Hi, a new one for you. A rental firm for packing-line equipment wants a palletizing robot arm on its own stand, with a clamp that takes two cartons side by side and can let them go one at a time. We'd build 400 a year. Each unit moves to a new site every few months, stands in dusty carton halls, and gets driven into its ends by people with an hour's training.

It has to carry 180 kg at the tool face, tool included, 3.15 m from its centre; count on 24 m/s² in hard moves, gravity included. It must serve stations all the way round. They want at least 115°/s on the big axes, 250°/s at the tool, and 270° of tool turn either way. Cartons are 340 to 450 mm long, up to 180 wide and 300 high, 20 kg each. They must stay level, pass over a 2 m stack 2.5 m out, go down to a pallet on the floor, and not drop if power or air fails. Body and stand may be 1.4 m wide at most, and the whole thing 2.8 t, for the trucks. Other tools from their fleet must fit, so the tool face is ISO 9409-1-160-11-M12. The arm must also bolt onto risers they own: eight M24 on an 800 mm circle, in four pairs 15° apart. Their cabinets give 480 V drives and 24 V for brakes; the halls have 6 bar air.

Please aim for €32,000 to build, without the cabinet. We're machine builders: our boring mill takes pieces up to 2.2 m long, and I won't pay more than €40,000 for any single tool.

## Design

**1. What hangs on the flange**

The load case is 180 kg × 24 m/s² = 4,320 N at the tool face. The clamp counts toward the 180 kg. With its mast I put it at 60 kg, which leaves ample room for two 20 kg cartons.

**2. Keeping cartons level without a motor**

A six-axis arm could level the load by control. Its tilt drive would have to hold (180 + 70 kg of wrist) × 24 × 0.26 m = 1.56 kN m at the far end of the arm, and a slipping brake would tip the cartons. I choose four axes and two levelling parallelograms, joined by a triangular link at the elbow.

The front levelling arm is 500 mm long, set at 40°. Over the upper arm's travel, from 20° up to 120° down, its lever is smallest at both ends alike: 500 × sin 20° = 171 mm. The front rod then sees 1.56 / 0.171 = 9 kN. I size it for 20 kN, because sideways braking adds to this.

**3. Link lengths**

The shoulder sits 300 mm ahead of the waist axis, the flange 260 mm ahead of the wrist pivot. Arms of 1,280 and 1,350 mm, opened to 160°, span 2,590 mm: 3,150 mm in all. The controller keeps the angle between them from 20° to 160°. Beyond that, the rod that moves the upper arm loses its lever.

**4. The upper arm's motor stays at the shoulder**

A motor and reducer at the elbow weigh about 97 kg and would add 97 × 9.81 × 1.28 = 1.2 kN m to the lower arm's drive. Instead, both drives face each other on the shoulder line. The right one turns a 500 mm crank, and a parallel rod takes its motion to the upper arm's 500 mm tail. The price is two more iron pieces and three more pivot bearings.

**5. A spring takes part of the lower arm's load**

About 580 kg counts at the elbow (an estimate), so holding the arm at 85° takes 580 × 9.81 × 1.28 × sin 85° = 7.3 kN m. The motor holds 6.05. A larger motor would spoil the idea of one main motor for three axes, which the price aim calls for.

A pull rod therefore squeezes two nested coil springs. At about 38.5 N/mm and 299 mm of squeeze they give 11.5 kN, on a lever of 298 mm: 3.4 kN m. At the worst angle about 4.5 kN m stays with the motor.

**6. What each axis needs and gets**

All four axes have bought servo motors with brakes and cycloidal reducers; I count 85% efficiency.

| Axis | Ratio | Holds / peak, kN m | Needs |
|---|---|---|---|
| Waist | 189 | 5.6 / 13.7 | 180 × 3.15² × 3 rad/s² = 5.4 for the payload, nearly as much again for the arm |
| Lower arm | 203.5 | 6.05 / 14.7 | 4.5 to hold; 580 × 24 × 1.28 − 3,400 = 14.4 at 24 m/s², plus 2.8 for the rotor |
| Upper arm | 203.5 | 6.05 / 14.7 | 250 × 9.81 × 1.35 = 3.3, about 3.7 with the arm's own weight; about 9 at 24 m/s² |
| Flange | 81 | 0.33 / 0.96 | about 16 kg m² × 20 rad/s² = 0.32 |

At 130°/s the shoulder motors turn 4,409 rpm; they are good for 4,500. The large reducers are rated at 7 kN m, the wrist's at 0.6. The supplier must confirm the short peaks.

**7. All the way round, with a hard stop**

A fixed 50 mm pin meeting a 24 mm lug at 345 mm radius would stop the waist (25 + 12) / 345 = 6° short of the half turn on each side. I hang the pin so that it swings 19° aside; the stop then lies at 182° each way. Polyurethane buffers end the other two large axes.

Cables make half a coil in the hollow base and rise through a 108 mm bore in the waist. Inside the arms they are out of reach of forklifts. At the wrist, a tall conduit loop over a mast is meant to allow ±300° of tool turn.

**8. Iron for the arms**

For stiffness per kilogram, aluminium and ductile iron come out nearly equal (70 GPa at 2.7 against about 170 at 7.1), and iron costs less. The price aim settles it: base, frame, arms and crank are ductile iron. Welded boxes would need jigs and stress relief for every arm.

The crank gets a stronger iron. At the upper arm drive's peak torque its neck sees an estimated 245 MPa. EN-GJS-500-7, the iron of the other castings, would leave only 320 / 245 = 1.3 against yield, and a broken neck drops the upper arm. More section would add weight and take room beside the lower arm. Austempered EN-GJS-800-10 yields at 500 MPa: 500 / 245 = 2.0.

The upper arm is a hollow box with 11 mm walls, growing to 16 at the nose, where openings for cables weaken it. It is about 1,970 mm long and fits the boring mill. The link is aluminium: its plate is 48 mm thick to hold the front pin, and in iron it would weigh 2.6 times as much.

**9. Two cartons, two clamps**

Two zones lie 204 mm apart, with jaws 196 mm wide. Each has one fixed jaw and one on two linear guides. The pads open to 183 + 333 − 10 = 506 mm and close to 306.

A 50 mm cylinder presses with 990 N. At a friction of 0.4 on two faces this holds 790 N; a carton needs 20 × 24 = 480. Hooks on the moving jaw then swing under that end of the carton. Suction would need no jaws, but dusty cardboard leaks. Springs in the valves and check valves keep the cylinders charged if power or air fails.

**10. The stand**

With the tool 2.5 m out, the closed hooks pass 2.3 m above the floor. Without the 800 mm stand that would be 1.5 m, too low for the stack. The stand is an octagon of two bent 8 mm shells between a 1,200 mm square foot and a ground top plate, which repeats the hole pattern of the risers.

**11. How the pieces are made**

- Sand castings: main structure, rod eyes and link. Patterns suit 400 a year. Walls get 2° of draft and raised faces where they are machined. The crank is rough-machined, austempered and then finished, as the treatment makes it grow a little.
- Turned and ground: bearing pins and elbow shafts in 42CrMo4, for bearing seats and seal tracks.
- Sawn or laser-cut: most of the clamp and mast, mainly in aluminium, without moulds.
- Cut, bent and welded: the stand.
- Bought: motors, reducers, bearings, seals, cylinders, guides, valves.

**12. Order of assembly**

1. Build frame, stop pin, centre gear, waist reducer and base as one unit.
2. Join crank and lower arm, and lower them between the cheeks. Their hubs are 270 mm wide; the gap between the frame's collars is 280.
3. Push in the shoulder reducers from outside; add covers and motors.
4. Hang the upper arm, press in its two shafts and pin them.
5. Fit parallel rod, waist motor, wrist, link and levelling rods.
6. Slide on the balancer, held at length against its springs by two M12 jacking screws.
7. Add clamp, mast, harness and boards while the base is open below; then bolt on the stand.

For service, each motor comes off with four screws. Each axis has gauge holes for finding zero after a move, and a button that releases its brake by hand. Prop the arm before taking off a motor or releasing a brake. O-rings and lip seals keep dust out of the joints; the clamp's open guides must be tested in it.

**13. Check against the brief**

- 180 kg at 3.15 m: reach met; strength and drive torque at 24 m/s² to be tested. The lower arm's drive misses it: its rotor, by estimate 0.006 kg m², adds 0.006 × 203.5² × 14.2 / 1.28 = 2,800 N m, so 17.2 kN m stand against 14.7. It needs a stronger spring or motor before release. The crank's neck has 2.0 against yield at the upper arm drive's peak torque, but what a run into the buffers puts on it isn't worked out yet. Before release that must be shown to stay well below 14.7 × 500 / 245 = 30 kN m, where the neck yields; otherwise it needs more section after all. Its fatigue under daily loads must be worked out too.
- All round: met by drive and stop, ±180°; the cables' coil in the base is to be tested.
- Driven into its ends: not shown. What full speed and load put on stop pin, lug and buffers must be worked out; the tool axis has no stop yet and needs one.
- Speeds: met by motor speed and gearing on the big axes, 130°/s against 115; the tool's 300°/s takes 4,050 rpm, which the motor's supplier must confirm. Under full load to be tested. Tool turn: met by the drive, ±300° against 270; the conduit's loop is to be tested.
- Carton sizes: met, 306 to 506 mm between pads for 340 to 450, 204 mm zone pitch for 180, 347 mm below the gussets for 300. Released singly: met, each zone has its own valves.
- Level: met by the linkage, whose rods are as long as their arms.
- Over a 2 m stack: met, 2.3 m. Floor pallet: reach met at 2.5 m, with the jaws 160 mm above the floor; setting down flat inside a layer missed, because of the open hooks.
- No drop on power or air failure: to be tested.
- Width: met, 1,200 of 1,400 mm across motors and foot. Mass: met, an estimated 2,385 of 2,800 kg.
- Moves: forklift pads and lifting pockets are drawn; their strength has to be worked out.
- Tool face, riser pattern, 480 V, 24 V and 6 bar: met, with eleven M12 on 160 mm and eight M24 on 800 mm in pairs 15° apart.
- €32,000 and the tool limit: not costed; quotes are needed before release. Iron arms, common main motors and sand patterns serve them.

Still open in the shoulder drives:

- At 3,000 rpm the shoulder motors sustain only 22 × 203.5 × 0.85 = 3.8 kN m, less than the 4.5 for holding at the worst angle. Long fast work at full load and stretch will need pauses. The buyer must be asked for his hardest cycle; if it averages above 3.8 kN m, springs or motors must grow.

What I don't accept in the clamp:

- The hooks sweep 66 mm below the jaws, and when open they still hang more than 50 mm below the carton. They need a gap beyond that end of the carton, at the infeed and on the pallet; without one, the carton drops that far. Before the robot's release the hooks must be made to swing on, out and up, above the carton's underside, while the clamp alone still holds it over the pallet; that takes about 145° of swing, and the present hook cylinder gives 90°. A drive that still holds the hooks firmly at both ends of such a swing, and the room for them beside the jaw, have to be worked out.

The model doesn't have this change yet: its hooks stay below the carton when open.

design.py (build123d, millimetres) builds the pieces and their assembly, and ends with product, the parts list, where each made piece names the folder of its shop programs. Its other words: bodies: what moves as one, the first standing still; joins: how the copies of a body hold; joints: a tree, each at 0 in the pose drawn; stops: copies that meet at the end of a range; loops: pins that close a linkage; couples: gears, screws, belts and cables; followers: pushed along until they touch; springs: their two ends; order: each copy with the way it comes from, and how far; show: about six seconds of the product at work; stands: false if it is held, hung or bolted down; mounted: what a wall, door or bench holds; pushed: stays until it is moved on; yearly: how many are made in a year; spec: the ratings, loads, sizes and flows of such a product; drives: what moves each axis; tools: tool points with their payload; unit: two parts of one bought reducer or screw; harnesses: wires and cables with their ends, holds and runs, cut to length. Part 1 of 5:

FILE: design.py
"""Four-axis palletizing robot, 180 kg at 3.15 m, on its pedestal, with a two-zone carton clamp.

Each link is drawn in its own frame: x forward, y to the robot's left, z up, the origin on its pivot.
"""
import math
from functools import cache
from typing import NamedTuple

from build123d import *


# ---- Axes and links
PEDESTAL_H = 800
SHOULDER_X, SHOULDER_Z = 300, 814.5
LOWER_L, UPPER_L, CRANK_L = 1280, 1350, 500
FLANGE_X, FLANGE_Z = 260, -250
REAR_ARM, REAR_ANGLE = 450, 157.5  # levelling arm of frame and link
FRONT_ARM, FRONT_ANGLE = 500, 40  # levelling arm of link and tilt housing
LOWER_POSE, UPPER_POSE, FLANGE_POSE = -26, -9, 3  # from upright, from level, from straight ahead
WAIST_RANGE, LOWER_RANGE, UPPER_RANGE, FLANGE_RANGE = (-180, 180), (-42, 85), (-20, 120), (-300, 300)

# ---- Shop sizes
DRAFT = math.tan(math.radians(2))
LEAD_IN, CENTRE_HOLE = 1, 4
PRESS, LIGHT_PRESS = 0.09, 0.04  # interference of ground shanks in fine-bored iron, and in aluminium
RACE_PRESS, THIN_PRESS = 0.04, 0.015  # of pressed bearing rings, and of thin-section ones
LIP_GRIP = 1.7  # the free lip of a reducer's or motor's seal is so much smaller than its track
SLIP = 0.06  # clearance of spigots and sleeves
SETTING = 1  # room behind the cone of a taper roller bearing, into which its lock nut sets it
FACE_GROOVE, ROUND_GROOVE = {2: (2.7, 1.5), 3: (4, 2.3)}, (4, 2.4)  # width and depth for an O-ring: in a face by its cord, and round a spigot for a cord of 3
PITCH = {3: 0.5, 4: 0.7, 5: 0.8, 6: 1, 8: 1.25, 10: 1.5, 12: 1.75, 16: 2, 20: 2.5, 24: 3}
TAP_DRILL = {3: 2.5, 4: 3.3, 5: 4.2, 6: 5, 8: 6.8, 10: 8.5, 12: 10.2, 16: 14, 20: 17.5, 24: 21}
CLEAR = {3: 3.4, 4: 4.5, 5: 5.5, 6: 6.6, 8: 9, 10: 11, 12: 13.5, 16: 17.5, 24: 28}


class Motor(NamedTuple):
    square: float
    length: float
    flange: float
    spigot: float
    circle: float
    screw: int
    shaft: float
    shaft_l: float
    stator: float
    rotor: float
    bearing: tuple
    seal: tuple  # outside and width of the shaft's lip seal


class Reducer(NamedTuple):
    case: float  # pilot diameter
    rim: float  # flange diameter
    rim_z: tuple
    rim_bolts: tuple  # circle, count, size
    carrier: float
    ring: float  # outside of the main bearings
    foot: float
    race: float
    disc: float
    planet: float  # width of the spur stage
    module: float
    teeth: tuple  # of the input gear, and of the wheel on each eccentric shaft
    crank: float
    hollow: float
    out_bolts: tuple  # circle, size, angles beside each post's middle
    pins: int
    pilot: float
    face_ring: tuple  # bore and cord of the O-ring in the output face

    @property
    def sun(self):
        return self.module * self.teeth[0]

    @property
    def crank_circle(self):
        return self.module * sum(self.teeth)

    @property
    def ratio(self):
        """Turns of the input gear to one of the carrier, both seen from the case."""
        return 1 + self.teeth[1] * self.pins / self.teeth[0]

    @property
    def top(self):
        return self.foot + 3 + 2 * self.disc + self.race

    @property
    def seal_z(self):
        """The middle of the O-ring round the case, on the side of the flange that lies in the housing."""
        return self.rim_z[0] - 10 if self.rim_z[1] > self.top else self.rim_z[1] + 10


# ---- Drives
MAIN_MOTOR = Motor(186, 255, 18, 150, 215, 12, 28, 60, 165, 100, (35, 72, 17), (52, 7))
WRIST_MOTOR = Motor(110, 215, 12, 80, 130, 8, 14, 25, 96, 56, (20, 42, 12), (35, 7))
WAIST_GEAR = Reducer(490, 564, (64, 94), (528, 24, 12), 380, 440, 100, 24, 18, 12, 2, (75, 50), 40, 130, (330, 16, (-50, -30, -10, 10, 30, 50)), 42, 200, (215, 3))
ARM_GEAR = Reducer(340, 400, (110, 135), (372, 18, 12), 250, 304, 42, 28, 24, 14, 1.5, (16, 60), 34, 40, (206, 16, (-22.5, -7.5, 7.5, 22.5)), 54, 100, (230, 3))
WRIST_GEAR = Reducer(156, 196, (12, 28), (177, 12, 8), 110, 138, 24, 15, 9, 8, 1, (18, 36), 14, 20, (76, 10, (-30, 0, 30)), 40, 50, (56, 2))
MODULE, PINION_TEETH, CENTRE_TEETH, PINION_FACE, PINION_HUB, PINION_L, BACKLASH = 3, 19, 124, 21, 45, 73, 0.15
KEY_W, KEYWAY = 8, 3.3  # DIN 6885 key of a 28 shaft

# ---- Pivots: z runs outward from the boss that holds the pin
PIN_SHANK, PIN_DEPTH, PIN_COLLAR, PIN_SEAT, PIN_END, PIN_CORE = 45, 45, 55, 40, 54, 36
EYE_D, EYE_Z0, EYE_Z1, EYE_MID = 104, 4, 60, 30
RACE_D, RACE_Z, SEAL_D, SEAL_W = 80, 18, 72, 8
SPHERICAL_W, TAPER_W, NUT_W = 23, 24.75, 9  # 22208, 32208, KM8
CAP_T, CAP_CIRCLE = 6, 92
SOCKET_D, SOCKET_L, SOCKET_DEPTH, TUBE_D, TUBE_WALL, CROSS_PIN = 62, 125, 50, 48, 5, 12
ELBOW_SHANK, ELBOW_COLLAR, ELBOW_SEAT, ELBOW_RACE, ELBOW_SEAL, ELBOW_RACE_Z, ELBOW_W = 60, 75, 65, 100, 90, 20, 23  # 32013
ELBOW_PIN_D, ELBOW_PIN_L, ELBOW_PIN_Y, ELBOW_PIN_ANGLE = 14, 140, 63, -30  # a cross pin keeps each shaft from creeping out of the upper arm
LINK_COLLAR, LINK_BEARING, ROOT_R = 62, (55, 90, 23), 1  # 32011, and the fillet at the foot of a shaft's seats
KEEPER_D, KEEPER_T = 56, 5  # the washer that holds a pin in the link
FORK_Y, FORK_GAP, FORK_R, ROD_HALF, ROD_PIN_CIRCLE, ROD_PIN_HEAD = 78, 47, 60, 42, 76, 92

# ---- Base
BOLT_CIRCLE, BOLT_SPREAD, BOLT_SEAT = 800, 7.5, 100
BASE_RIM, BASE_TOP, BASE_NECK, BASE_WALL, BASE_ROOF = 97, 232, 224, 18, 200
BASE_PLAN = [(180, -170, 210), (155, 0, 250), (180, 170, 210), (0, 145, 250), (-180, 170, 210), (-180, -170, 210), (0, -145, 250)]
BOX_BACK, BOX_FRONT, BOX_HALF, BOX_TOP, BOX_FLOOR, BOX_WALL = -731, -400, 355, 212, 22, 20
BASE_EYE = (-375, 345, 165)
LOCATOR_D, LOCATOR_SHANK, LOCATOR_Y, LOCATOR_DEPTH = 25, 20, 362, 15
WAIST_TUBE, WAIST_TUBE_BORE, WAIST_TUBE_RIM, WAIST_SEAL, WAIST_SEAL_Z = 120, 108, 128, 150, 476
CENTRE_BEARING, CENTRE_RELIEF, CENTRE_FLOAT = (130, 165, 18), 154, 0.2  # 61826; the recess that frees its inner ring; end play
SHEET = 3
GASKET_T, GASKET_SET = 3, 2  # foam, as cut and as squeezed
STOP_ANGLE, STOP_R, STOP_TOP, STOP_NOSE = 65, 345, 225, 24  # the lug that ends axis 1
DRAIN_ANGLE, DRAIN_Z, SUMP_R = 120, 217, 72
GAUGE_D, GAUGE_DEPTH, SYNC_ANGLE = 6, 8, 150  # each axis has two gauge holes that line up at its zero
SYNC_X, SYNC_Y, SYNC_Z, SYNC_SCREWS = -391, 225, (135, 350), (150, 185)
DOME_RIB_Y, DOME_BOSSES = -37, [(270, -67, 146), (-47, -272, 147)]
LINER_D, LINER_CIRCLE = 620, 590

# ---- Frame
SKIRT_R, SKIRT_Z, SKIRT_HOLES_Z, DECK_Z, WING_Z, FLOOR_Z, CHAMBER_Z = 305, 295, 335, 400, 446, 460, 436
WING_X, WING_Y = 145, 425
CHEEK_R, CHEEK_IN, CHEEK_BREAK, CHEEK_OUT, CHEEK_BEVEL = 280, 210, 240, 297, 40
HUB_R, HUB_Y, COLLAR_Y = 205, 135, 140
COVER_R, COVER_Y, COVER_T, COVER_CIRCLE, COVER_BOLTS, MOTOR_Y = 235, 300, 18, 440, 18, 345
PLUG_CIRCLE, PLUG_ANGLES, PLUG_Z = 340, (90, 25, 155, 248, 292), 33
WAIST_MOTOR_ANGLE, WAIST_MOTOR_Z = 121, 490
BALANCER_X, BALANCER_Z, BALANCER_Y = 45, 295, 255
REAR_ROD_Y = -330
LUG_R, LUG_W, LUG_Y, PAD_Y, BUFFER_D, BUFFER_H, OVERRUN = 262, 50, 169, 137, 63, 30, 2
LOWER_LUG, CRANK_LUG, STEM_IN = 37, 2, 115
STOP_PIN_D, STOP_PIN_Z, STOP_PIVOT_Z, STOP_SWING, STOP_DOWEL, STOP_BLOCK_R = 50, (-190, 25), 375, 19, (16, 100), 394  # the pin swings aside, so that axis 1 ends at 182 degrees each way

# ---- Lower arm: z, back, front corner, ridge, half width
LOWER_ROWS = [(-60, -92, 130, 150, 106), (130, -85, 205, 232, 112), (400, -72, 192, 220, 112), (700, -68, 175, 200, 112), (950, -68, 148, 168, 122), (1130, -70, 110, 124, 152), (1280, -72, 68, 78, 158)]
LOWER_WALL, LOWER_RELIEF, LOWER_RELIEF_Y, DISC_IN, MOUTH_Z = 14, 222, -80, 85, 135
JOURNAL_RACE_Z, JOURNAL_GAP = 14, 3  # from the crank's boss to the bearing and to the arm
TIE_BAR, TIE_HORN, TIE_HORN_L, ARM_BUNDLE_D = 18, 14, 36, 34
LOWER_BARS, UPPER_BARS = [(62, 46, 127), (38, 1089, 90)], [(150, 178, 27), (740, 128, 172)]  # x, z, way of the horn
EAR_R, EAR_IN, EAR_OUT, CROTCH_Z = 85, 99, 165, 1100
BACK_SEAT, BACK_BUFFERS = -76, (473, LOWER_L - 473)  # the parallel rod's eyes meet these buffers just outside 20 to 160 degrees between the arms

# ---- Crank: x, right, left, bottom, top
CRANK_ROWS = [(-500, -73, 73, -52, 50), (-435, -76, 72, -83, 32), (-380, -95, 70, -110, 16), (-295, -122, 30, -142, -10), (-215, -130, -22, -155, -26), (-150, -130, -48, -158, -46), (-110, -130, -62, -158, -60), (-50, -130, -84, -160, -116)]
CRANK_POCKET = [(-490, 28, 14), (-490, -26, 14), (-300, -58, 12), (-372, 28, 14)]
CRANK_WALL, CRANK_HOLLOW = 26, (-304, -112)  # the neck is a cored box
CRANK_WEB = [(-310, -50, 12), (-20, -150, 45), (-130, 100, 30), (-300, 95, -105)]  # spreads the neck into the disc
ROD_DEPTH, ROD_FLANGE, ROD_WEB = 84, 12, 14

# ---- Upper arm: x, bottom, top, half width
UPPER_ROWS = [(-500, -45, 48, 72), (-400, -8, 150, 80), (-280, 20, 268, 86), (-150, 18, 322, 88), (0, -20, 330, 88), (130, 45, 316, 88), (300, 115, 288, 86), (600, 105, 230, 80), (900, 62, 168, 73), (1150, 12, 110, 68), (1350, -42, 48, 65)]
UPPER_WALL, UPPER_HUB_Y, UPPER_SLOT, NOSE_R, NOSE_Y = 11, 95, 45, 55, 74
WINDOWS = [(65, 228, 210, -5), (530, 166, 220, -11)]  # x, z, length, slope
WINDOW_H = 56
HOLDER_PADS = [(1150, 60), (690, 154), (325, 200)]
NOSE_CLIP, NOSE_CLIP_TILT = (1052, 108), 16  # x and z of the harness clip under the roof
NOSE_WAYS, NOSE_WAY_R = [(988, 1078), (1130, 1268)], 44  # hand hole under the clip, and cable way; the bridge between them closes the box against twist
NOSE_WALL, NOSE_TAPER = 16, (800, 940)  # the wall grows inward over this stretch

# ---- Link and wrist
LINK_HUB_R, LINK_HUB_Y, LINK_Y, LINK_PIN_Y = 80, (-172, -290), (-192, -240), -184  # the plate's thickness
TILT_IN, TILT_OUT, TILT_PIN_Y, TILT_EAR_Y, TILT_EAR_R = 78, 116, -124, 142, 56
TILT_R, TILT_BOTTOM, TILT_ROOF, WRIST_MOTOR_Z = 113, -194, -146, -122
FLANGE_D, FLANGE_T, TOOL_CIRCLE, TOOL_RECESS, TOOL_RECESS_H, TOOL_DOWEL = 200, 28, 160, 100, 6, 12  # ISO 9409-1-160-11-M12

# ---- Balancer: z runs up its axis, from the upper pivot for the barrel, from the lower one for the rod
BARREL_D, BARREL_WALL, BARREL_TOP, BARREL_L, BOTTOM_T, LID_T, SPIGOT_H = 224, 14, -85, 600, 20, 22, 10
BARREL_BORE = 196.8  # as honed
PISTON_ROD, PISTON_T, PISTON_Z, GUIDE_D, GUIDE_L = 70, 25, 830, 82, 70
ROD_COVER_D, ROD_COVER_Z = 76, (64, 270)
OUTER_SPRING, INNER_SPRING, SPRING_FREE = (190, 18, 9), (140, 14, 12), 560  # outside, wire, active coils
WIPER_W, GREASE_ROOM, VENT_CIRCLE, VENT_D, STRIP_T = 7, 8, 88, 12, 1.5
BREATHER = polar(73.5, 15)

# ---- Mast
POST, POST_X, POST_Z, POST_SCREWS = 30, 412, (140, 275), (160, 245)
POST_Y = POST / 2 - TILT_IN
CROSS_BAR_Z, CROSS_BAR_T, CROSS_BAR_END = 215, 10, 225
RISER, RISER_TOP = (597, 42), 445  # on an outrigger, clear of the upper arm at the end of axis 3
MAST_RING, MAST_RING_T, MAST_ARM_L, MAST_ARM_ANGLE = (570, 110), 15, 265, 68
COLLAR_D, COLLAR_SPIGOT, COLLAR_H = 64, 52, 30
CONDUIT_D, CONDUIT_GUIDE_D, CONDUIT_SPAN, CONDUIT_CLAMP_H, CLAMP_W = 35, 42, 52, 58, 30  # DIN 3015-1 group 5
BUNDLE_D, CLAMP_SPAN, BUNDLE_CLAMP_H = 44.5, 66, 66  # DIN 3015-1 group 6
CLIP_AT, CLIP_DROP, CLIP_BORE = (150, -108), 30, {1: 15, -1: 34}
BRACKET_FOLD, BRACKET_Y, BRACKET_Z = [(0, 1.5), (45, 1.5), (45, 84), (15, 84)], 42, (50, 235)

# ---- Pedestal
PEDESTAL_HALF, PEDESTAL_CORNER, PEDESTAL_TOP_T, PEDESTAL_HOLE, PEDESTAL_DRAIN = 408, 95, 39.6, 500, 80  # the top is ground from 40 plate
SHELL_HALF, SHELL_T, SHELL_BEND = 392, 8, 12
FOOT_HALF, FOOT_T, ANCHOR_D, ANCHOR_PITCH = 600, 25, 26, 540

# ---- Gripper: the origin is the middle of the tool flange; the jaws close along y
ADAPTER_H, ADAPTER_BORE, DECK_HALF, DECK_T = 60, 80, (200, 240), 16
ADAPTER_SEAT, DECK_BOLTS = 25, [(x, y) for x in (-60, 60) for y in (-60, 60)]  # a key reaches these between beam and cylinder, so the gripper comes off whole
ZONE_X, BEAM_X, BEAM_W, BEAM_H, BEAM_HALF, BEAM_SCREWS = 102, 72, 40, 25, 350, (-228, -180, -120, 120, 180, 228)
RAIL_W, RAIL_H, RAIL_L, RAIL_PITCH, CARRIAGE, CARRIAGE_HOLES = 23, 22, 340, 60, (48, 108, 40), (35, 50)  # ISO 12090 size 25, with the long, high carriage
JAW_W, JAW_T, JAW_BOTTOM, FIXED_JAW_Y, SLIDING_JAW_Y, HEAD_L, JAW_STROKE = 196, 12, -580, 183, -333, 90, 200
FIXED_JAW_T = 20  # thicker, as the cylinder's notch leaves it two narrow legs
PAD_T, PAD_TOP, PAD_CORNER, GUSSET, GUSSET_T, GUSSET_SCREWS = 5, -234, 4, 80, 10, (24, 56)
SENSOR_X, SENSOR_Z, SENSOR_WINDOW, SENSOR_L = 66, -490, (14, 34), 45
LEAD_CLIP, LEAD_CLIP_BORE, DECK_CLIP = (20, -245), 7, (42, 172)
CYLINDER_Z, CYLINDER_Y, CYLINDER_L, CYLINDER_W, CYLINDER_HOLES = -165, -4, 306, 65, 46.5  # ISO 15552, bore 50
CYLINDER_FOOT_T, CYLINDER_FOOT_FOLD = 4, [(0, 2), (36, 2), (36, 98)]
HOOK_Y, HOOK_Z, HOOK_SHAFT, HOOK_T, FINGER_X, FINGER, LEVER_R = -365, -562, 16, 10, 50, (32, 72), 40
HOOK_BLOCK, HOOK_BLOCK_X, HOOK_BLOCK_SCREWS, HOOK_PIVOT_Z, HOOK_PIN = (20, 35, 56), 86, (18, 33), -300, 8
JUNCTION_BOX, VALVE_BLOCK, REGULATOR = (108, -195), (160, -62), (160, 85)
CONDUIT_FOLD, CONDUIT_FOLD_T, CONDUIT_BEND, CONDUIT_FOLD_W, CONDUIT_CLAMPS = [(0, 5), (90, 5), (90, 80), (337, 80), (337, 195)], 10, 16, 40, (120, 177)
CONDUIT_FOOT, CONDUIT_WAY = (-64, -146), polar(1, -47)


# ======== Drawing aids
X, Y, Z = Vector(1, 0, 0), Vector(0, 1, 0), Vector(0, 0, 1)
ON_FLOOR = (Align.CENTER, Align.CENTER, Align.MIN)


def polar(r, angle):
    return r * math.cos(math.radians(angle)), r * math.sin(math.radians(angle))


def ring(circle, count, start=0):
    return [polar(circle / 2, start + 360 * k / count) for k in range(count)]


def corners(x0, x1, y0, y1, r):
    """The four corner circles of a rounded rectangle."""
    (x0, x1), (y0, y1) = sorted((x0, x1)), sorted((y0, y1))
    return [(x1 - r, y0 + r, r), (x1 - r, y1 - r, r), (x0 + r, y1 - r, r), (x0 + r, y0 + r, r)]


def belt(circles, inset=0):
    """The outline that a belt takes anticlockwise round circles (x, y, r); a negative r is a hollow."""
    circles = [(Vector(x, y), r - inset) for x, y, r in circles]
    normals = []
    for (a, ra), (b, rb) in zip(circles, circles[1:] + circles[:1]):
        normals.append(math.degrees(math.atan2((b - a).Y, (b - a).X) - math.acos((ra - rb) / (b - a).length)))
    edges = []
    for k, (c, r) in enumerate(circles):
        start, (d, rd) = normals[k - 1], circles[(k + 1) % len(circles)]
        sweep = (normals[k] - start) % 360 - 360 * (r < 0)
        arc = [c + Vector(polar(r, start + sweep * t)) for t in (0, 0.5, 1)]
        edges += [Edge.make_three_point_arc(*arc), Edge.make_line(arc[2], d + Vector(polar(rd, normals[k])))]
    return Wire(edges)


def slab(circles, axis, levels):
    """A belt outline carried along Y (drawn in x, z), Z (x, y) or X (y, z) through levels (place, inset, edge radius)."""
    plane = lambda h: Plane.XZ.offset(-h) if axis == Y else Plane.XY.offset(h) if axis == Z else Plane.YZ.offset(h)
    solid = Solid.make_loft([plane(h) * belt(circles, inset) for h, inset, _ in levels], ruled=True)
    for h, _, r in levels:
        if r:
            solid = solid.fillet(r, [e for e in solid.edges() if all(abs((e @ t).dot(axis) - h) < 1e-4 for t in (0, 1))])
    return solid


def plate(circles, axis, a, b, r=0):
    return slab(circles, axis, [(a, 0, r), (b, 0, r)])


def drafted(circles, axis, root, top, r=0):
    """A slab that has its drawn size at the top and grows toward the root."""
    return slab(circles, axis, [(root, -abs(top - root) * DRAFT, 0), (top, 0, r)])


def section(points):
    """The half section of a round piece from corners (r, z) or (r, z, fillet), to revolve about Z."""
    face = Face(Wire.make_polygon([(p[0], 0, p[1]) for p in points]))
    for r, z, radius in (p for p in points if len(p) == 3):
        face = face.fillet_2d(radius, [face.vertices().sort_by_distance((r, 0, z))[0]])
    return face


def round_body(points, at=(0, 0, 0), out=Z):
    return Plane(at, z_dir=out) * Solid.revolve(section(points), 360, Axis.Z)


def boss(at, out, d, h, r=0):
    """A drafted boss whose top face, d across, lies at a point and looks outward."""
    return round_body([(0, -h), (d / 2 + h * DRAFT, -h), (d / 2, 0, r) if r else (d / 2, 0), (0, 0)], at, out)


def barrel(x, z, r, y0, y1, parting=0):
    """A hub along Y, drafted both ways from the parting."""
    swell = r + max(parting - y0, y1 - parting) * DRAFT
    return round_body([(0, y0), (r, y0), (swell, parting), (r, y1), (0, y1)], (x, 0, z), Y)


def faired(rows, start, end, count=22):
    """Rows at even steps, on smooth curves through the given ones."""
    rates = [[(v - u) / (b[0] - a[0]) for u, v in zip(a, b)] for a, b in zip(rows, rows[1:])]
    slopes = [rates[0], *([2 * p * q / (p + q) if p * q > 0 else 0 for p, q in zip(a, b)] for a, b in zip(rates, rates[1:])), rates[-1]]
    for i in range(count):
        s = start + (end - start) * i / (count - 1)
        k = max([0] + [j for j in range(len(rows) - 1) if rows[j][0] <= s])
        h = rows[k + 1][0] - rows[k][0]
        t = (s - rows[k][0]) / h
        yield [(1 + 2 * t) * (1 - t) ** 2 * a + t * (1 - t) ** 2 * h * p + t * t * (3 - 2 * t) * b + t * t * (t - 1) * h * q for a, b, p, q in zip(rows[k], rows[k + 1], slopes[k], slopes[k + 1])]


def stepped(steps, bore=0, lead=LEAD_IN):
    """Corners of a shaft or ring from steps (d, z0, z1), with a lead-in on every outer corner."""
    points = []
    for k, (d, z0, z1) in enumerate(steps):
        rises, falls = k == 0 or steps[k - 1][0] < d - 2 * lead, k == len(steps) - 1 or steps[k + 1][0] < d - 2 * lead
        points += [(d / 2 - lead, z0), (d / 2, z0 + lead)] if rises and lead else [(d / 2, z0)]
        points += [(d / 2, z1 - lead), (d / 2 - lead, z1)] if falls and lead else [(d / 2, z1)]
    r, z0, z1 = bore / 2, steps[0][1], steps[-1][2]
    return points + ([(r + lead, z1), (r, z1 - lead), (r, z0 + lead), (r + lead, z0)] if bore and lead else [(r, z1), (r, z0)])


class Cut(NamedTuple):
    """A machined feature: its mouth lies at a point and opens outward."""
    kind: str  # face, bore, lead-in, groove, spot, drill, ream or tap
    at: Vector
    out: Vector
    d: float
    depth: float = 0
    through: bool = False
    inner: float = 0  # what is already open in the middle of a face or bore; the inner diameter of a groove
    fine: float = 0  # the pitch of a fine thread
    runout: float = 2  # how much deeper than a reamer the drill goes

    @property
    def pitch(self):
        return self.fine or PITCH[self.d]

    @property
    def drill(self):
        return (self.d - self.fine if self.fine else TAP_DRILL[self.d]) if self.kind == "tap" else round(self.d - 0.3 * (self.kind == "ream"), 2)

    @property
    def drilled(self):
        return self.depth + (3 * self.pitch if self.kind == "tap" else self.runout if self.kind == "ream" else 0) * (not self.through)

    @property
    def place(self):
        return Plane(self.at, z_dir=self.out).location


def cuts(kind, points, out, d, depth=0, through=False, inner=0, fine=0):
    return [Cut(kind, Vector(p), Vector(out), d, depth, through, inner, fine) for p in points]


def face_groove(bore, cord):
    """The groove for an O-ring in a face that looks down from z = 0."""
    width, depth = FACE_GROOVE[cord]
    return cuts("groove", [(0, 0, 0)], -Z, bore + cord + width, depth, inner=bore + cord - width)


def cut_room(c):
    r = c.d / 2
    if c.kind == "groove":
        return round_body(stepped([(c.d, -c.depth, 0.5)], c.inner, 0), c.at, c.out)
    if c.kind in ("bore", "lead-in"):
        points = [(r + LEAD_IN, 0), (r, -LEAD_IN), (r, -c.depth), (0, -c.depth)]
    elif c.kind == "spot" or c.through:
        points = [(r, 0.5), (r, -c.depth), (0, -c.depth)]
    else:
        core = c.drill / 2
        points = [(r, 0.5), (r, -c.depth), (core, -c.depth), (core, -c.drilled), (0, -c.drilled - core * math.tan(math.radians(31)))]
    return round_body([(0, points[0][1]), *dict.fromkeys(points)], c.at, c.out)


def machine(features):
    """Takes a piece's machined features out of the part being built."""
    add([cut_room(c) for group in features.values() for c in group if c.kind != "face"], mode=Mode.SUBTRACT, clean=False)


REAR_X, REAR_Z = polar(REAR_ARM, REAR_ANGLE)
FRONT_X, FRONT_Z = polar(FRONT_ARM, FRONT_ANGLE)
WAIST_MOTOR_XY = polar(MODULE * (PINION_TEETH + CENTRE_TEETH) / 2, WAIST_MOTOR_ANGLE)
BASE_BOLTS = [polar(BOLT_CIRCLE / 2, a + s * BOLT_SPREAD) for a in (45, 135, 225, 315) for s in (-1, 1)]
SIDES = (1, -1)


def rim_bolts(g):
    return ring(*g.rim_bolts[:2], 180 / g.rim_bolts[1])


def out_bolts(g):
    return [polar(g.out_bolts[0] / 2, post + a) for post in (60, 180, 300) for a in g.out_bolts[2]]


def motor_bolts(m):
    return ring(m.circle, 4, 45)


def pin_seat(at, out, d, depth=PIN_DEPTH + 2, through=False, inner=0, press=PRESS):
    return cuts("face", [at], out, d) + cuts("bore", [at], out, PIN_SHANK + (PRESS - press), depth, through, inner)


def eye_seat(at, out, d, width, race=RACE_D, seal=SEAL_D, land=RACE_Z - EYE_Z0):
    """A bearing's bore from the outer face of an eye, and the seal's bore behind its shoulder."""
    shoulder = Vector(at) - out * (width - land)
    return cuts("face", [at], out, d, inner=seal - 10) + cuts("bore", [at], out, race, width - land, inner=seal - 10) + cuts("bore", [shoulder], out, seal, land, True, seal - 10)


def gauge_hole(at, out):
    return [Cut("ream", Vector(at), Vector(out), GAUGE_D, GAUGE_DEPTH, runout=0)]


# ======== Castings: the iron is EN-GJS-500-7, and the crank's is austempered EN-GJS-800-10
LID_SCREWS = [(x, y) for x in (BOX_BACK + 14, BOX_FRONT - 10) for y in (-300, -100, 100, 300)]
PANEL_HALF, PANEL_Z, PANEL_X = 230, (40, 195), BOX_BACK - 6
PANEL_SCREWS = [(y, z) for y in (-PANEL_HALF + 12, 0, PANEL_HALF - 12) for z in (PANEL_Z[0] + 10, PANEL_Z[1] - 10)]
PANEL_PLAN, PANEL_WINDOW = corners(-PANEL_HALF, PANEL_HALF, *PANEL_Z, 8), corners(-PANEL_HALF + 24, PANEL_HALF - 24, PANEL_Z[0] + 19, PANEL_Z[1] - 19, 12)
BOX_PLAN = corners(BOX_BACK + 4, BOX_FRONT, -BOX_HALF, BOX_HALF, 40)
BOARD_X, BOARD_Z, BOARD_Y = -565, BOX_FLOOR + 14, {"measure": 225, "brake": -225}
BOARD_SIZE = {"measure": (140, 100), "brake": (120, 70)}
BOARD_HOLES = {k: [(s * (w / 2 - 5), t * (h / 2 - 5)) for s in (-1, 0, 1) for t in SIDES] for k, (w, h) in BOARD_SIZE.items()}
BATTERY_AT, BATTERY_SPAN, EARTH_AT, EARTH_LUG_T = (-675, 250), 90, (-650, -5, BOARD_Z), 1
BASE_CLAMP_X, BASE_CLAMP_Z = -450, 28
CABLE_WAY_HALF = 60
GROMMET_D, GROMMET_L, GROMMET_SEAT = 65, 30, 62  # squeezed into a cored seat and backed by the clamp, it shuts the rear box off from the open dome
GROMMET_AT = Vector(BASE_CLAMP_X + CLAMP_W / 2, 0, BASE_CLAMP_Z + BUNDLE_CLAMP_H / 2)
BASE_FEET = BASE_BOLTS + [(0, s * LOCATOR_Y) for s in SIDES]
BASE_CUTS = {
    "feet": cuts("face", [(x, y, 0) for x, y in BASE_FEET], -Z, 54),
    "guide pins": cuts("bore", [(0, s * LOCATOR_Y, 0) for s in SIDES], -Z, LOCATOR_D, LOCATOR_DEPTH + 1),
    "roof": cuts("face", [(0, 0, BASE_ROOF)], -Z, 366, inner=WAIST_TUBE - 10),
    "top": cuts("face", [(0, 0, BASE_TOP)], Z, 2 * BASE_NECK, inner=WAIST_TUBE - 10),
    "pilot": cuts("bore", [(0, 0, BASE_TOP)], Z, 200, 6, inner=WAIST_TUBE - 10) + cuts("bore", [(0, 0, BASE_TOP - 6)], Z, WAIST_TUBE, BASE_TOP - BASE_ROOF - 6, True, WAIST_TUBE - 10),
    "gear screws": cuts("drill", [(x, y, BASE_TOP) for x, y in out_bolts(WAIST_GEAR)], Z, CLEAR[16], BASE_TOP - BASE_ROOF, True),
    "bolt seats": cuts("face", [(x, y, BOLT_SEAT) for x, y in BASE_BOLTS], Z, 52),
    "bolts": cuts("drill", [(x, y, BOLT_SEAT) for x, y in BASE_BOLTS], Z, CLEAR[24], BOLT_SEAT, True),
    "lid screws": cuts("tap", [(x, y, BOX_TOP) for x, y in LID_SCREWS], Z, 6, 14),
    "panel screws": cuts("tap", [(PANEL_X, y, z) for y, z in PANEL_SCREWS], -X, 6, 14),
    "board screws": cuts("tap", [(BOARD_X + x, BOARD_Y[k] + y, BOARD_Z) for k in BOARD_Y for x, y in BOARD_HOLES[k]], Z, 3, 9),
    "battery screws": cuts("tap", [(BATTERY_AT[0], BATTERY_AT[1] + s * BATTERY_SPAN / 2, BOARD_Z) for s in SIDES], Z, 3, 9),
    "earth screw": cuts("tap", [EARTH_AT], Z, 8, 16),
    "clamp screws": cuts("tap", [(BASE_CLAMP_X, s * CLAMP_SPAN / 2, BASE_CLAMP_Z) for s in SIDES], Z, 6, 16),
    "lifting eyes": [c for s in SIDES for c in cuts("drill", [(BASE_EYE[0] + 8, s * (BASE_EYE[1] + 16), BASE_EYE[2])], Y * s, 24, 32, True)],
    "sump": cuts("drill", [(*polar(SUMP_R, DRAIN_ANGLE), BASE_TOP - 6)], Z, 14, 12),
    "oil way": cuts("drill", [(*polar(BASE_NECK + 1, DRAIN_ANGLE), DRAIN_Z)], polar(1, DRAIN_ANGLE), 12, BASE_NECK - SUMP_R),
    "drain plug": cuts("tap", [(*polar(BASE_NECK + 1, DRAIN_ANGLE), DRAIN_Z)], polar(1, DRAIN_ANGLE), 16, 12, fine=1.5),
    "gauge hole": gauge_hole((*polar(BASE_NECK + 1, SYNC_ANGLE), DRAIN_Z), polar(1, SYNC_ANGLE)),
    "sync screws": cuts("tap", [(SYNC_X, SYNC_Y, z) for z in SYNC_SCREWS], X, 6, 14),
}


def stop_lug():
    """Its flanks lean as the stop pin does at the end of its swing."""
    half = STOP_NOSE / 2 + 55 * math.tan(math.radians(STOP_SWING))
    levels = [(BASE_RIM - 12, 30, half + 3), (STOP_TOP - 55, 27, half), (STOP_TOP, 25, STOP_NOSE / 2)]
    return Rot(0, 0, STOP_ANGLE) * Solid.make_loft([Plane.XY.offset(z) * belt(corners(STOP_R - a, STOP_R + a, -b, b, 8)) for z, a, b in levels], ruled=True)


@cache
def base_casting():
    with BuildPart() as p:
        add(slab(BASE_PLAN, Z, [(4, 0, 0), (BASE_RIM, 4, 12)]))
        add(round_body([(0, 60), (368, 60), (366, BASE_RIM + 1, 8), (275, 140, 60), (252, 168, 8), (BASE_NECK + 2, 174, 8), (BASE_NECK, BASE_TOP), (0, BASE_TOP)]))
        add(drafted(BOX_PLAN, Z, 4, BOX_TOP))
        add(slab(corners(BOX_FRONT - 60, -200, -BOX_HALF - 12, BOX_HALF + 12, 30), Z, [(4, 0, 0), (BASE_RIM - 2, 4, 10)]))
        x, y, z = BASE_EYE
        for s in SIDES:
            add(plate([(x + 12, 90, 20), (x + 8, z, 34), (x - 45, z + 24, 10), (x - 45, 80, 10)], Y, s * (y - 14), s * (y + 14), 5))
        add(plate(PANEL_PLAN, X, PANEL_X, BOX_BACK + 15))
        add([boss(c.at, Z, c.d, 20) for c in BASE_CUTS["bolt seats"]])
        add([stop_lug(), *[boss(at, Z, 20, 20, 2) for at in DOME_BOSSES]])
        add(Pos(0, DOME_RIB_Y) * Solid.make_loft([Wire.make_polygon([(x, -9, z - 16), (x, 9, z - 16), (x, 3, z), (x, -3, z)]) for x, z in ((240, 168), (274, 146), (364, 101), (372, 94))], ruled=True))
        add(plate(corners(SYNC_Y - 25, SYNC_Y + 25, SYNC_Z[0], BOX_TOP - 12, 8), X, BOX_FRONT - 5, SYNC_X))
        # The dome is hollow from below, between the bosses of its feet
        with BuildPart(mode=Mode.SUBTRACT):
            add(slab(BASE_PLAN, Z, [(0, BASE_WALL, 0), (BASE_RIM - 22, BASE_WALL + 4, 8)]))
            add(round_body([(0, 70), (346, 70), (345, 88, 10), (262, 125, 60), (212, 160, 20), (206, BASE_ROOF + 6, 6), (0, BASE_ROOF + 6)]))
            add([drafted([(x, y, 28), (1.07 * x, 1.07 * y, 20)] if x else [(x, y, 28), (x, 1.01 * y, 27)], Z, BASE_RIM - 2, -1) for x, y in BASE_FEET], mode=Mode.SUBTRACT)
        add([boss((0, 0, BASE_ROOF), -Z, 366, 10), *[boss((x, y, 0), -Z, 54, 10) for x, y in BASE_FEET]])
        add([drafted([(-390, s * 255, 10), (-325, s * 338, 10), (-390, s * 338, 10)][::s], Z, 0, BASE_RIM - 24, 6) for s in SIDES], mode=Mode.SUBTRACT)
        # Rear box, its window for the connector plate, the grommet's seat and the cable way into the dome
        add(slab(BOX_PLAN, Z, [(BOX_FLOOR, BOX_WALL + 5, 8), (BOX_TOP, BOX_WALL, 0)]), mode=Mode.SUBTRACT)
        add(plate(PANEL_WINDOW, X, PANEL_X - 1, BOX_BACK + 40), mode=Mode.SUBTRACT)
        add(round_body(stepped([(GROMMET_SEAT, 0, GROMMET_L)], lead=0), GROMMET_AT, X), mode=Mode.SUBTRACT)
        add(plate(corners(-CABLE_WAY_HALF, CABLE_WAY_HALF, 24, 84, 20), X, GROMMET_AT.X + GROMMET_L, -320), mode=Mode.SUBTRACT)
        add([plate(corners(s * (CABLE_WAY_HALF + BASE_WALL), s * 205, 30, 72, 14), X, BOX_FRONT - 40, BOX_FRONT + 8) for s in SIDES], mode=Mode.SUBTRACT)  # keeps the shared wall thin
        add([boss(c.at, Z, d, 16) for k, d in (("board screws", 7.5), ("battery screws", 14), ("earth screw", 24)) for c in BASE_CUTS[k]])
        add(drafted(corners(BASE_CLAMP_X - 16, BASE_CLAMP_X + 16, -50, 50, 6), Z, BOX_FLOOR - 2, BASE_CLAMP_Z))
    return p.part


def make_base():
    with BuildPart() as p:
        add(base_casting())
        machine(BASE_CUTS)
    return p.part


def on_cheek(points, y):
    return [(SHOULDER_X + x, y, SHOULDER_Z + z) for x, z in points]


BALANCER_PIN = (SHOULDER_X + BALANCER_X, BALANCER_Y, SHOULDER_Z + BALANCER_Z)
REAR_PIN = (SHOULDER_X + REAR_X, REAR_ROD_Y, SHOULDER_Z + REAR_Z)
GEAR_SEAT_Y, WAIST_SEAT_Z = HUB_Y + ARM_GEAR.rim_z[0], BASE_TOP + WAIST_GEAR.rim_z[1]
CHEEK_FOOT = [(375, DECK_Z + 55, 55), (SHOULDER_X, SHOULDER_Z, CHEEK_R)]
CHEEK = {1: CHEEK_FOOT + [(150, DECK_Z + 55, 55)], -1: CHEEK_FOOT + [(REAR_PIN[0], REAR_PIN[2], 52), (-190, 720, -200), (70, DECK_Z + 55, 55)]}
CHEEK_RECESS = {s: [(356, 476, 18), (468, 690, 18), (x1, 690, 18), (x0, 476, 18)] for s, x0, x1 in ((1, 170, 118), (-1, 92, 88))}
HORN_POCKET = [(190, 1040, 10), (REAR_PIN[0] + 4, REAR_PIN[2], 20), (-190, 720, -238), (69, 717, 10), (SHOULDER_X, SHOULDER_Z, -238)]
FLOOR_PLAN = [(405, -215, 20), (310, 0, 150), (405, 215, 20), (120, 215, 20), (120, -215, 20)]
COLLAR_STEPS = [(HUB_R - 3, COLLAR_Y), (HUB_R, COLLAR_Y + 3), (HUB_R + 2, 188, 5), (225, 190), (229, 193), (231, 200), (234, 202), (248, 204), (251, 207), (254, CHEEK_IN + 8)]
FRAME_CLAMP_X, STOP_WAY = 190, -Vector(polar(1, STOP_ANGLE))
FRAME_CUTS = {
    "waist seat": cuts("bore", [(0, 0, SKIRT_Z)], -Z, WAIST_GEAR.rim + 4, WAIST_SEAT_Z - SKIRT_Z, inner=WAIST_GEAR.rim - 6) + cuts("bore", [(0, 0, WAIST_SEAT_Z)], -Z, WAIST_GEAR.case, 24, True, WAIST_GEAR.case - 10),
    "waist screws": cuts("tap", [(x, y, WAIST_SEAT_Z) for x, y in rim_bolts(WAIST_GEAR)], -Z, 12, 28),
    "centre bearing": cuts("bore", [(0, 0, CHAMBER_Z)], -Z, CENTRE_BEARING[1] - THIN_PRESS, CENTRE_BEARING[2], inner=WAIST_TUBE + 20)
    + cuts("bore", [(0, 0, CHAMBER_Z + CENTRE_BEARING[2])], -Z, CENTRE_RELIEF, 4, inner=WAIST_TUBE + 20),
    "seal": cuts("bore", [(0, 0, WAIST_SEAL_Z)], Z, WAIST_SEAL, 12, inner=WAIST_TUBE + 20),
    "motor seat": cuts("face", [(*WAIST_MOTOR_XY, WAIST_MOTOR_Z)], Z, 246, inner=MAIN_MOTOR.spigot - 10) + cuts("bore", [(*WAIST_MOTOR_XY, WAIST_MOTOR_Z)], Z, MAIN_MOTOR.spigot, 10, inner=MAIN_MOTOR.spigot - 10),
    "motor screws": cuts("tap", [(WAIST_MOTOR_XY[0] + x, WAIST_MOTOR_XY[1] + y, WAIST_MOTOR_Z) for x, y in motor_bolts(MAIN_MOTOR)], Z, 12, 26),
    "clamp screws": cuts("tap", [(FRAME_CLAMP_X, s * CLAMP_SPAN / 2, FLOOR_Z + 20) for s in SIDES], Z, 6, 16),
    "balancer pin": pin_seat(BALANCER_PIN, Y, 66, BALANCER_Y - 205, True),
    "rod pin": pin_seat(REAR_PIN, -Y, 72, inner=PIN_CORE),
    "oil plugs": cuts("tap", [(*polar(215, a), FLOOR_Z) for a in (185, 215)], Z, 16, FLOOR_Z - CHAMBER_Z, True, fine=1.5),  # to fill and to vent
    "skirt holes": [c for x, y in ring(2, 24, 7.5) if STOP_WAY.get_angle(Vector(x, y)) > 17 for c in cuts("tap", [(x * SKIRT_R, y * SKIRT_R, SKIRT_HOLES_Z)], (x, y, 0), 12, 12)],
    "stop dowel": [Cut("ream", STOP_WAY * STOP_BLOCK_R + Z * STOP_PIVOT_Z, STOP_WAY, *STOP_DOWEL, runout=0)],
    "gauge holes": gauge_hole((*polar(SKIRT_R, SYNC_ANGLE), SKIRT_Z + 15), polar(1, SYNC_ANGLE)) + [c for s in SIDES for c in gauge_hole((SHOULDER_X + HUB_R + 1, s * (COLLAR_Y + 20), SHOULDER_Z), X)],
}
for side, name in ((1, "left"), (-1, "right")):
    FRAME_CUTS |= {
        f"{name} gear seat": cuts("face", on_cheek([(0, 0)], side * COVER_Y), Y * side, 2 * COVER_R + 2, inner=ARM_GEAR.rim - 6)
        + cuts("bore", on_cheek([(0, 0)], side * COVER_Y), Y * side, ARM_GEAR.rim + 4, COVER_Y - GEAR_SEAT_Y, inner=ARM_GEAR.rim - 4)
        + cuts("bore", on_cheek([(0, 0)], side * GEAR_SEAT_Y), Y * side, ARM_GEAR.case, 24, True, ARM_GEAR.case - 10),
        f"{name} gear screws": cuts("tap", on_cheek(rim_bolts(ARM_GEAR), side * GEAR_SEAT_Y), Y * side, 12, 24),
        f"{name} cover screws": cuts("tap", on_cheek(ring(COVER_CIRCLE, COVER_BOLTS, 10), side * COVER_Y), Y * side, 12, 26),
        f"{name} cover dowels": cuts("ream", on_cheek(ring(COVER_CIRCLE, 2), side * COVER_Y), Y * side, 10, 15),
        f"{name} forklift pad": cuts("face", [(0, side * WING_Y, (DECK_Z + WING_Z) / 2)], Y * side, 2 * WING_X),
        f"{name} forklift holes": cuts("tap", [(x, side * WING_Y, (DECK_Z + WING_Z) / 2) for x in (-112, 112)], Y * side, 20, 30),
    }


def stop_face(lug, travel, way):
    """The four corner points (x, z) of the pad that a buffer meets just past the end of travel."""
    turn = Pos(SHOULDER_X, 0, SHOULDER_Z) * Rot(0, lug + travel + way * OVERRUN, 0)
    return [(q.X, q.Z) for t, r in ((8, 190), (8, LUG_R + 14), (24, LUG_R + 6), (40, 190)) for q in [(turn * Pos(way * (LUG_W / 2 + BUFFER_H + t), 0, r)).position]]


def stop_socket(inside):
    """The block on the skirt in which the stop pin hangs, or its pocket, whose sloping ends stop the swing."""
    swing = math.radians(STOP_SWING)
    fan = lambda z: STOP_PIN_D / 2 / math.cos(swing) + (STOP_PIVOT_Z - z) * math.tan(swing)
    if inside:
        levels = [(z, STOP_R - 25.5, STOP_R + 25.5, fan(min(z, STOP_PIVOT_Z - 35))) for z in (SKIRT_Z - 1, STOP_PIVOT_Z - 35, STOP_PIVOT_Z + 37)]
    else:
        levels = [(z, SKIRT_R - 18, STOP_BLOCK_R - k, 77 - k) for z, k in ((SKIRT_Z, 4), (DECK_Z, 0), (CHAMBER_Z - 4, 2))]
    return Rot(0, 0, STOP_ANGLE + 180) * Solid.make_loft([Plane.XY.offset(z) * belt(corners(a, b, -half, half, 8)) for z, a, b, half in levels], ruled=True)

@cache
def frame_casting():
    with BuildPart() as p:
        add(round_body([(0, SKIRT_Z), (SKIRT_R - 1, SKIRT_Z), (SKIRT_R + 1, DECK_Z), (SKIRT_R - 1, FLOOR_Z, 12), (98, FLOOR_Z, 4), (96, WAIST_SEAL_Z), (0, WAIST_SEAL_Z)]))
        add(slab(corners(-WING_X, WING_X, 5 - WING_Y, WING_Y - 5, 12), Z, [(DECK_Z, 0, 0), (WING_Z, 2, 4)]))
        add([slab([(-137, DECK_Z + 1, 1), (137, DECK_Z + 1, 1), (128, 432, 9), (-128, 432, 9)], Y, [(s * (WING_Y - 12), 0, 0), (s * WING_Y, 0, 0)]) for s in SIDES])
        add(slab(FLOOR_PLAN, Z, [(DECK_Z, 0, 0), (FLOOR_Z - 2, 2, 8)]))
        add(drafted([(385, -165, 16), (408, 0, 24), (385, 165, 16), (305, 165, 16), (335, 0, -8), (305, -165, 16)], Z, DECK_Z - 1, CHAMBER_Z, 6), mode=Mode.SUBTRACT)
        add(drafted(corners(-11, 11, 12 - WING_Y, WING_Y - 12, 8), Z, DECK_Z + 2, SKIRT_Z + 4, 4))
        add(stop_socket(False))
        add(stop_socket(True), mode=Mode.SUBTRACT)
        x, y = WAIST_MOTOR_XY
        add(drafted(corners(x - 95, x + 95, y - 95, y + 95, 30), Z, DECK_Z, WAIST_MOTOR_Z))
        add(drafted(corners(FRAME_CLAMP_X - 18, FRAME_CLAMP_X + 18, -52, 52, 8), Z, FLOOR_Z - 6, FLOOR_Z + 20))
        for s, lug, (back, ahead) in ((1, LOWER_LUG, LOWER_RANGE), (-1, CRANK_LUG, UPPER_RANGE)):
            centre = (SHOULDER_X, 0, SHOULDER_Z)
            add(slab(CHEEK[s], Y, [(s * CHEEK_IN, 0, 6), (s * CHEEK_BREAK, 1, 24), (s * CHEEK_OUT, CHEEK_BEVEL, 6)]))
            add(slab(CHEEK_RECESS[s], Y, [(s * (CHEEK_OUT + 1), 0, 0), (s * (CHEEK_BREAK + 12), 4, 6)]), mode=Mode.SUBTRACT)
            add(round_body([(0, COLLAR_Y), *COLLAR_STEPS, (COVER_R + 3, CHEEK_BREAK), (COVER_R + 1, COVER_Y), (0, COVER_Y)], centre, Y * s))
            if s < 0:
                add(drafted(HORN_POCKET, Y, 10 - CHEEK_IN, -262, 6), mode=Mode.SUBTRACT)
            # Buffer pads: the front one runs down to the floor as a rib
            a, b, *_ = stop_face(lug, ahead, 1)
            add(plate([(*b, 8), (*a, 8), (408, 638, 8), (432, 574, -20), (415, FLOOR_Z - 20, 8), (425, FLOOR_Z - 20, 8)], Y, s * PAD_Y, s * (CHEEK_IN + 12), 5))
            add(plate([(*q, 8) for q in stop_face(lug, back, -1)], Y, s * PAD_Y, s * (CHEEK_IN + 12), 5))
            # Lifting pocket in the bevel
            add(Pos(*centre) * Rot(0, -15, 0) * slab(corners(s * 226, s * 286, -34, 34, 18), X, [(243, 4, 6), (300, 0, 0)]), mode=Mode.SUBTRACT)
        x, y, z = BALANCER_PIN
        add(boss((x, y - 4, z), -Y, 122, 70, 3), mode=Mode.SUBTRACT)
        add(plate([(x + 70, z - 75, 20), (x, z, 42), (x - 95, z - 55, 20)], Y, 205, y - 12, 6))
        add(boss(BALANCER_PIN, Y, 66, 30))
        add(round_body([(0, -92), (46, -92), (42, -30, 40), (36, 0), (0, 0)], REAR_PIN, -Y))
        # Cored rooms of the three reducers and of the waist's spur stage
        add(round_body([(0, WAIST_SEAT_Z + 24), (251, WAIST_SEAT_Z + 24), (251, CHAMBER_Z, 4), (WAIST_TUBE / 2 + 10, CHAMBER_Z), (WAIST_TUBE / 2 + 10, WAIST_SEAL_Z + 1), (0, WAIST_SEAL_Z + 1)]), mode=Mode.SUBTRACT)
        add(round_body(stepped([(MAIN_MOTOR.spigot - 10, CHAMBER_Z - 10, WAIST_MOTOR_Z + 1)], lead=0), WAIST_MOTOR_XY), mode=Mode.SUBTRACT)
        add(round_body(stepped([(ARM_GEAR.case + 8, 24 - GEAR_SEAT_Y, GEAR_SEAT_Y - 24)], lead=0), (SHOULDER_X, 0, SHOULDER_Z), Y), mode=Mode.SUBTRACT)
        # Windows for the shoulder motors' cables
        add([drafted(corners(190, 320, FLOOR_Z + 12, 545, 28), Y, s * (CHEEK_OUT - 20), s * (CHEEK_IN - 5)) for s in SIDES], mode=Mode.SUBTRACT)
    return p.part


def make_frame():
    with BuildPart() as p:
        add(frame_casting())
        machine(FRAME_CUTS)
    return p.part


COVER_H = MOTOR_Y - COVER_Y
COVER_RECESS, COVER_HOLE, COVER_RING = 6, 110, (412, 3)
COVER_CUTS = {
    "joint": cuts("face", [(0, 0, 0)], -Z, 2 * COVER_R, inner=380),
    "O-ring": face_groove(*COVER_RING),
    "motor seat": cuts("face", [(0, 0, COVER_H)], Z, 250, inner=MAIN_MOTOR.spigot - 10) + cuts("bore", [(0, 0, COVER_H)], Z, MAIN_MOTOR.spigot, 10),
    "motor screws": cuts("tap", [(x, y, COVER_H) for x, y in motor_bolts(MAIN_MOTOR)], Z, 12, 26),
    "bolt seats": cuts("spot", [(x, y, COVER_T + 4) for x, y in ring(COVER_CIRCLE, COVER_BOLTS, 10)], Z, 25, 5),
    "bolts": cuts("drill", [(x, y, COVER_T - 1) for x, y in ring(COVER_CIRCLE, COVER_BOLTS, 10)], Z, CLEAR[12], COVER_T - 1, True),
    "dowels": cuts("ream", [(x, y, 0) for x, y in ring(COVER_CIRCLE, 2)], -Z, 10, 10),
    "plug seats": cuts("face", [(*polar(PLUG_CIRCLE / 2, a), PLUG_Z) for a in PLUG_ANGLES], Z, 34),
    "plugs": cuts("tap", [(*polar(PLUG_CIRCLE / 2, a), PLUG_Z) for a in PLUG_ANGLES], Z, 16, PLUG_Z - 5, True, fine=1.5),
}


@cache
def gear_cover_casting():
    with BuildPart() as p:
        revolve(section([(COVER_HOLE / 2, COVER_RECESS), (186, COVER_RECESS, 4), (192, 0), (COVER_R - 0.5, 0), (COVER_R, COVER_RECESS), (COVER_R - 1, COVER_T, 3), (202, COVER_T, 8), (134, 30, 8), (125, COVER_H), (COVER_HOLE / 2 + 2, COVER_H)]), Axis.Z)
        add([boss(c.at, Z, c.d, 18) for c in COVER_CUTS["plug seats"]])
    return p.part


def make_gear_cover():
    with BuildPart() as p:
        add(gear_cover_casting())
        machine(COVER_CUTS)
    return p.part


def hub_cuts(s):
    """Where a shoulder reducer's carrier is centred and screwed on."""
    at = (0, s * HUB_Y, 0)
    return {"hub": cuts("face", [at], Y * s, 290) + cuts("bore", [at], Y * s, 100, 6), "gear screws": cuts("tap", [(x, s * HUB_Y, z) for x, z in out_bolts(ARM_GEAR)], Y * s, 16, 33),
            "gauge hole": gauge_hole((HUB_R, s * (HUB_Y - 18), 0), X)}


def hub_disc(s, angle):
    """The disc on a shoulder reducer, and the lug that carries its two buffers."""
    disc = round_body([(0, DISC_IN), (135, DISC_IN, 20), (160, DISC_IN + 12, 20), (HUB_R, DISC_IN + 12, 10), (HUB_R - 1, HUB_Y - 4, 3), (146, HUB_Y - 4), (145, HUB_Y), (0, HUB_Y)], out=Y * s)
    stem = plate([(135, 135, 8), (LUG_W / 2 + 4, LUG_R + 16, 10), (-4 - LUG_W / 2, LUG_R + 16, 10), (-135, 135, 8), (0, 152, -8)], Y, s * (STEM_IN if s < 0 else 100), s * (HUB_Y - 0.5), 2)
    root = plate([(105, 160, 12), *((*polar(LOWER_RELIEF - 28, a), 24) for a in (76, 90, 104)), (-105, 160, 12)], Y, s * (DISC_IN + 8), s * (STEM_IN + 5), 4)
    head = plate(corners(s * 120, s * (LUG_Y + BUFFER_D / 2), LUG_R - 27, LUG_R + BUFFER_D / 2, 16), X, -LUG_W / 2, LUG_W / 2, 2)
    heel = plate(corners(s * 122, s * 185, HUB_R + 6, LUG_R, 10), X, 2 - LUG_W / 2, LUG_W / 2 - 2, 2)
    return [disc, *(Rot(0, angle, 0) * shape for shape in (stem, root, head, heel))]


def buffer_cuts(s, angle):
    turned = lambda *v: (Rot(0, angle, 0) * Pos(*v)).position
    return [c for way in SIDES for c in cuts("tap", [turned(way * LUG_W / 2, s * LUG_Y, LUG_R)], turned(way, 0, 0), 10, 19)]


def lower_arm_loft(wall, start, end):
    wires = []
    for z, back, front, ridge, half in faired(LOWER_ROWS, start, end):
        outline = [(front - 30, 30 - half, 30), (ridge - 24, 0, 24), (front - 30, half - 30, 30), (back + 36, half - 30, 30), (back + 50, 0, 50), (back + 36, 30 - half, 30)]
        wires.append(Plane.XY.offset(z) * belt(outline, wall))
    return Solid.make_loft(wires)


def lower_arm_rooms():
    """The hollow of the arm, the cable mouth at its foot."""
    room = lower_arm_loft(LOWER_WALL, LOWER_ROWS[0][0] - 10, CROTCH_Z - 22)
    room -= [boss((0, LOWER_RELIEF_Y + 30, 0), Y, 2 * (LOWER_RELIEF + LOWER_WALL), 90, 20), boss((0, DISC_IN - 8, 0), -Y, 2 * HUB_R + 20, 60, 15)]
    mouth = plate(corners(LOWER_RELIEF_Y + 31, DISC_IN - 9, -140, MOUTH_Z, 36), X, 40, 280)
    gap = plate(corners(-EAR_IN, EAR_IN, CROTCH_Z, LOWER_L + 150, 24), X, -140, 180)
    return [room, mouth, gap, plate(corners(-42, 88, -55, 55, 30), Z, CROTCH_Z - 40, CROTCH_Z + 10)]


LOWER_CUTS = hub_cuts(1) | {
    "crank bearing": cuts("face", [(0, LOWER_RELIEF_Y, 0)], -Y, 120) + cuts("bore", [(0, LOWER_RELIEF_Y, 0)], -Y, RACE_D - RACE_PRESS, JOURNAL_RACE_Z + SPHERICAL_W - JOURNAL_GAP),
    "ears": [c for s in SIDES for c in eye_seat((0, s * EAR_OUT, LOWER_L), Y * s, 2 * EAR_R, EAR_OUT - EAR_IN, ELBOW_RACE, ELBOW_SEAL, UPPER_HUB_Y + ELBOW_RACE_Z - EAR_IN)],
    "buffers": buffer_cuts(1, LOWER_LUG) + cuts("tap", [(BACK_SEAT, 0, z) for z in BACK_BUFFERS], -X, 10, 25, True),
}


def tie_bars(places, spans):
    """Cast bars across an arm, each with a horn to which the harness is strapped."""
    bars = [round_body(stepped([(TIE_BAR, *span)], lead=0), (x, 0, z), Y) for (x, z, _), span in zip(places, spans)]
    return [bar.fuse(Pos(x, 0, z) * Rot(0, 90 - a, 0) * round_body(stepped([(TIE_HORN, 0, TIE_HORN_L)], lead=2))) for bar, (x, z, a) in zip(bars, places)]


def lower_arm_hubs():
    y = -LOWER_RELIEF_Y
    right = round_body([(0, y - 40), (62, y - 40, 6), (70, y - 35, 6), (112, y - 35, 8), (111, y - 6, 5), (61, y - 6), (60, y), (0, y)], out=-Y)
    return [*hub_disc(1, LOWER_LUG), right, *tie_bars(LOWER_BARS, [(-60, 90), (-62, 62)])]


@cache
def lower_arm_skin():
    with BuildPart() as p:
        add(lower_arm_loft(0, LOWER_ROWS[0][0], LOWER_L))
        add(boss((0, LOWER_RELIEF_Y + 4, 0), Y, 2 * LOWER_RELIEF, 60, 8), mode=Mode.SUBTRACT)  # room for the crank
        add([barrel(0, LOWER_L, EAR_R, -EAR_OUT, EAR_OUT), *[boss((BACK_SEAT, 0, z), -X, BUFFER_D + 2, 15) for z in BACK_BUFFERS]])
    return p.part


@cache
def lower_arm_casting():
    with BuildPart() as p:
        add(lower_arm_skin())
        for room in lower_arm_rooms():
            add(room, mode=Mode.SUBTRACT)
        add(lower_arm_hubs())
    return p.part


def make_lower_arm():
    with BuildPart() as p:
        add(lower_arm_casting())
        machine(LOWER_CUTS)
    return p.part


def fork_cuts():
    """The two ears that hold a pin of the parallel rod."""
    ears = [c for s in SIDES for kind in ("face", "bore") for c in cuts(kind, [(-CRANK_L, s * FORK_Y, 0)], Y * s, *((2 * FORK_R,) if kind == "face" else (PIN_COLLAR, FORK_Y - FORK_GAP, True)))]
    return {"fork": ears, "pin screws": cuts("tap", [(x - CRANK_L, -FORK_Y, z) for x, z in ring(ROD_PIN_CIRCLE, 4, 45)], -Y, 6, 14)}


def fork_gap(way):
    """What the parallel rod sweeps between the ears; it leaves upward (1) or downward (-1)."""
    sweep = [(-CRANK_L, 0, 68), (250 - CRANK_L, way * 92, 52), (-CRANK_L, way * 100, 68), (-110 - CRANK_L, way * 40, 56)]
    return plate(sweep[::way], Y, -FORK_GAP, FORK_GAP, 4)


CRANK_CUTS = hub_cuts(-1) | fork_cuts() | {"journal": pin_seat((0, LOWER_RELIEF_Y - JOURNAL_GAP, 0), Y, 80, 34), "buffers": buffer_cuts(-1, CRANK_LUG)}


def crank_loft(wall, start, end):
    return Solid.make_loft([Plane.YZ.offset(x) * belt(corners(right + wall, left - wall, low + wall, top - wall, 7 if wall else 15)) for x, right, left, low, top in faired(CRANK_ROWS, start, end, 14)])


@cache
def crank_casting():
    with BuildPart() as p:
        add(crank_loft(0, -CRANK_L, CRANK_ROWS[-1][0]))
        add([barrel(-CRANK_L, 0, FORK_R, -FORK_Y, FORK_Y), plate(CRANK_WEB, Y, 2 - HUB_Y, -STEM_IN, 3)])
        add(plate(CRANK_POCKET, Z, -160, 60), mode=Mode.SUBTRACT)
        add(fork_gap(1), mode=Mode.SUBTRACT)
        add([*hub_disc(-1, CRANK_LUG), boss((0, LOWER_RELIEF_Y - JOURNAL_GAP, 0), Y, 80, 4)])
        add(crank_loft(CRANK_WALL, *CRANK_HOLLOW), mode=Mode.SUBTRACT)
    return p.part


def make_crank():
    with BuildPart() as p:
        add(crank_casting())
        machine(CRANK_CUTS)
    return p.part


PARALLEL_CUTS = {"eyes": [c for z in (0, LOWER_L) for c in eye_seat((0, ROD_HALF, z), Y, 2 * FORK_R - 4, 2 * ROD_HALF, land=ROD_HALF - SPHERICAL_W / 2)],
                 "backs": cuts("face", [(0, -ROD_HALF, z) for z in (0, LOWER_L)], -Y, 2 * FORK_R - 4, inner=SEAL_D - 10)}
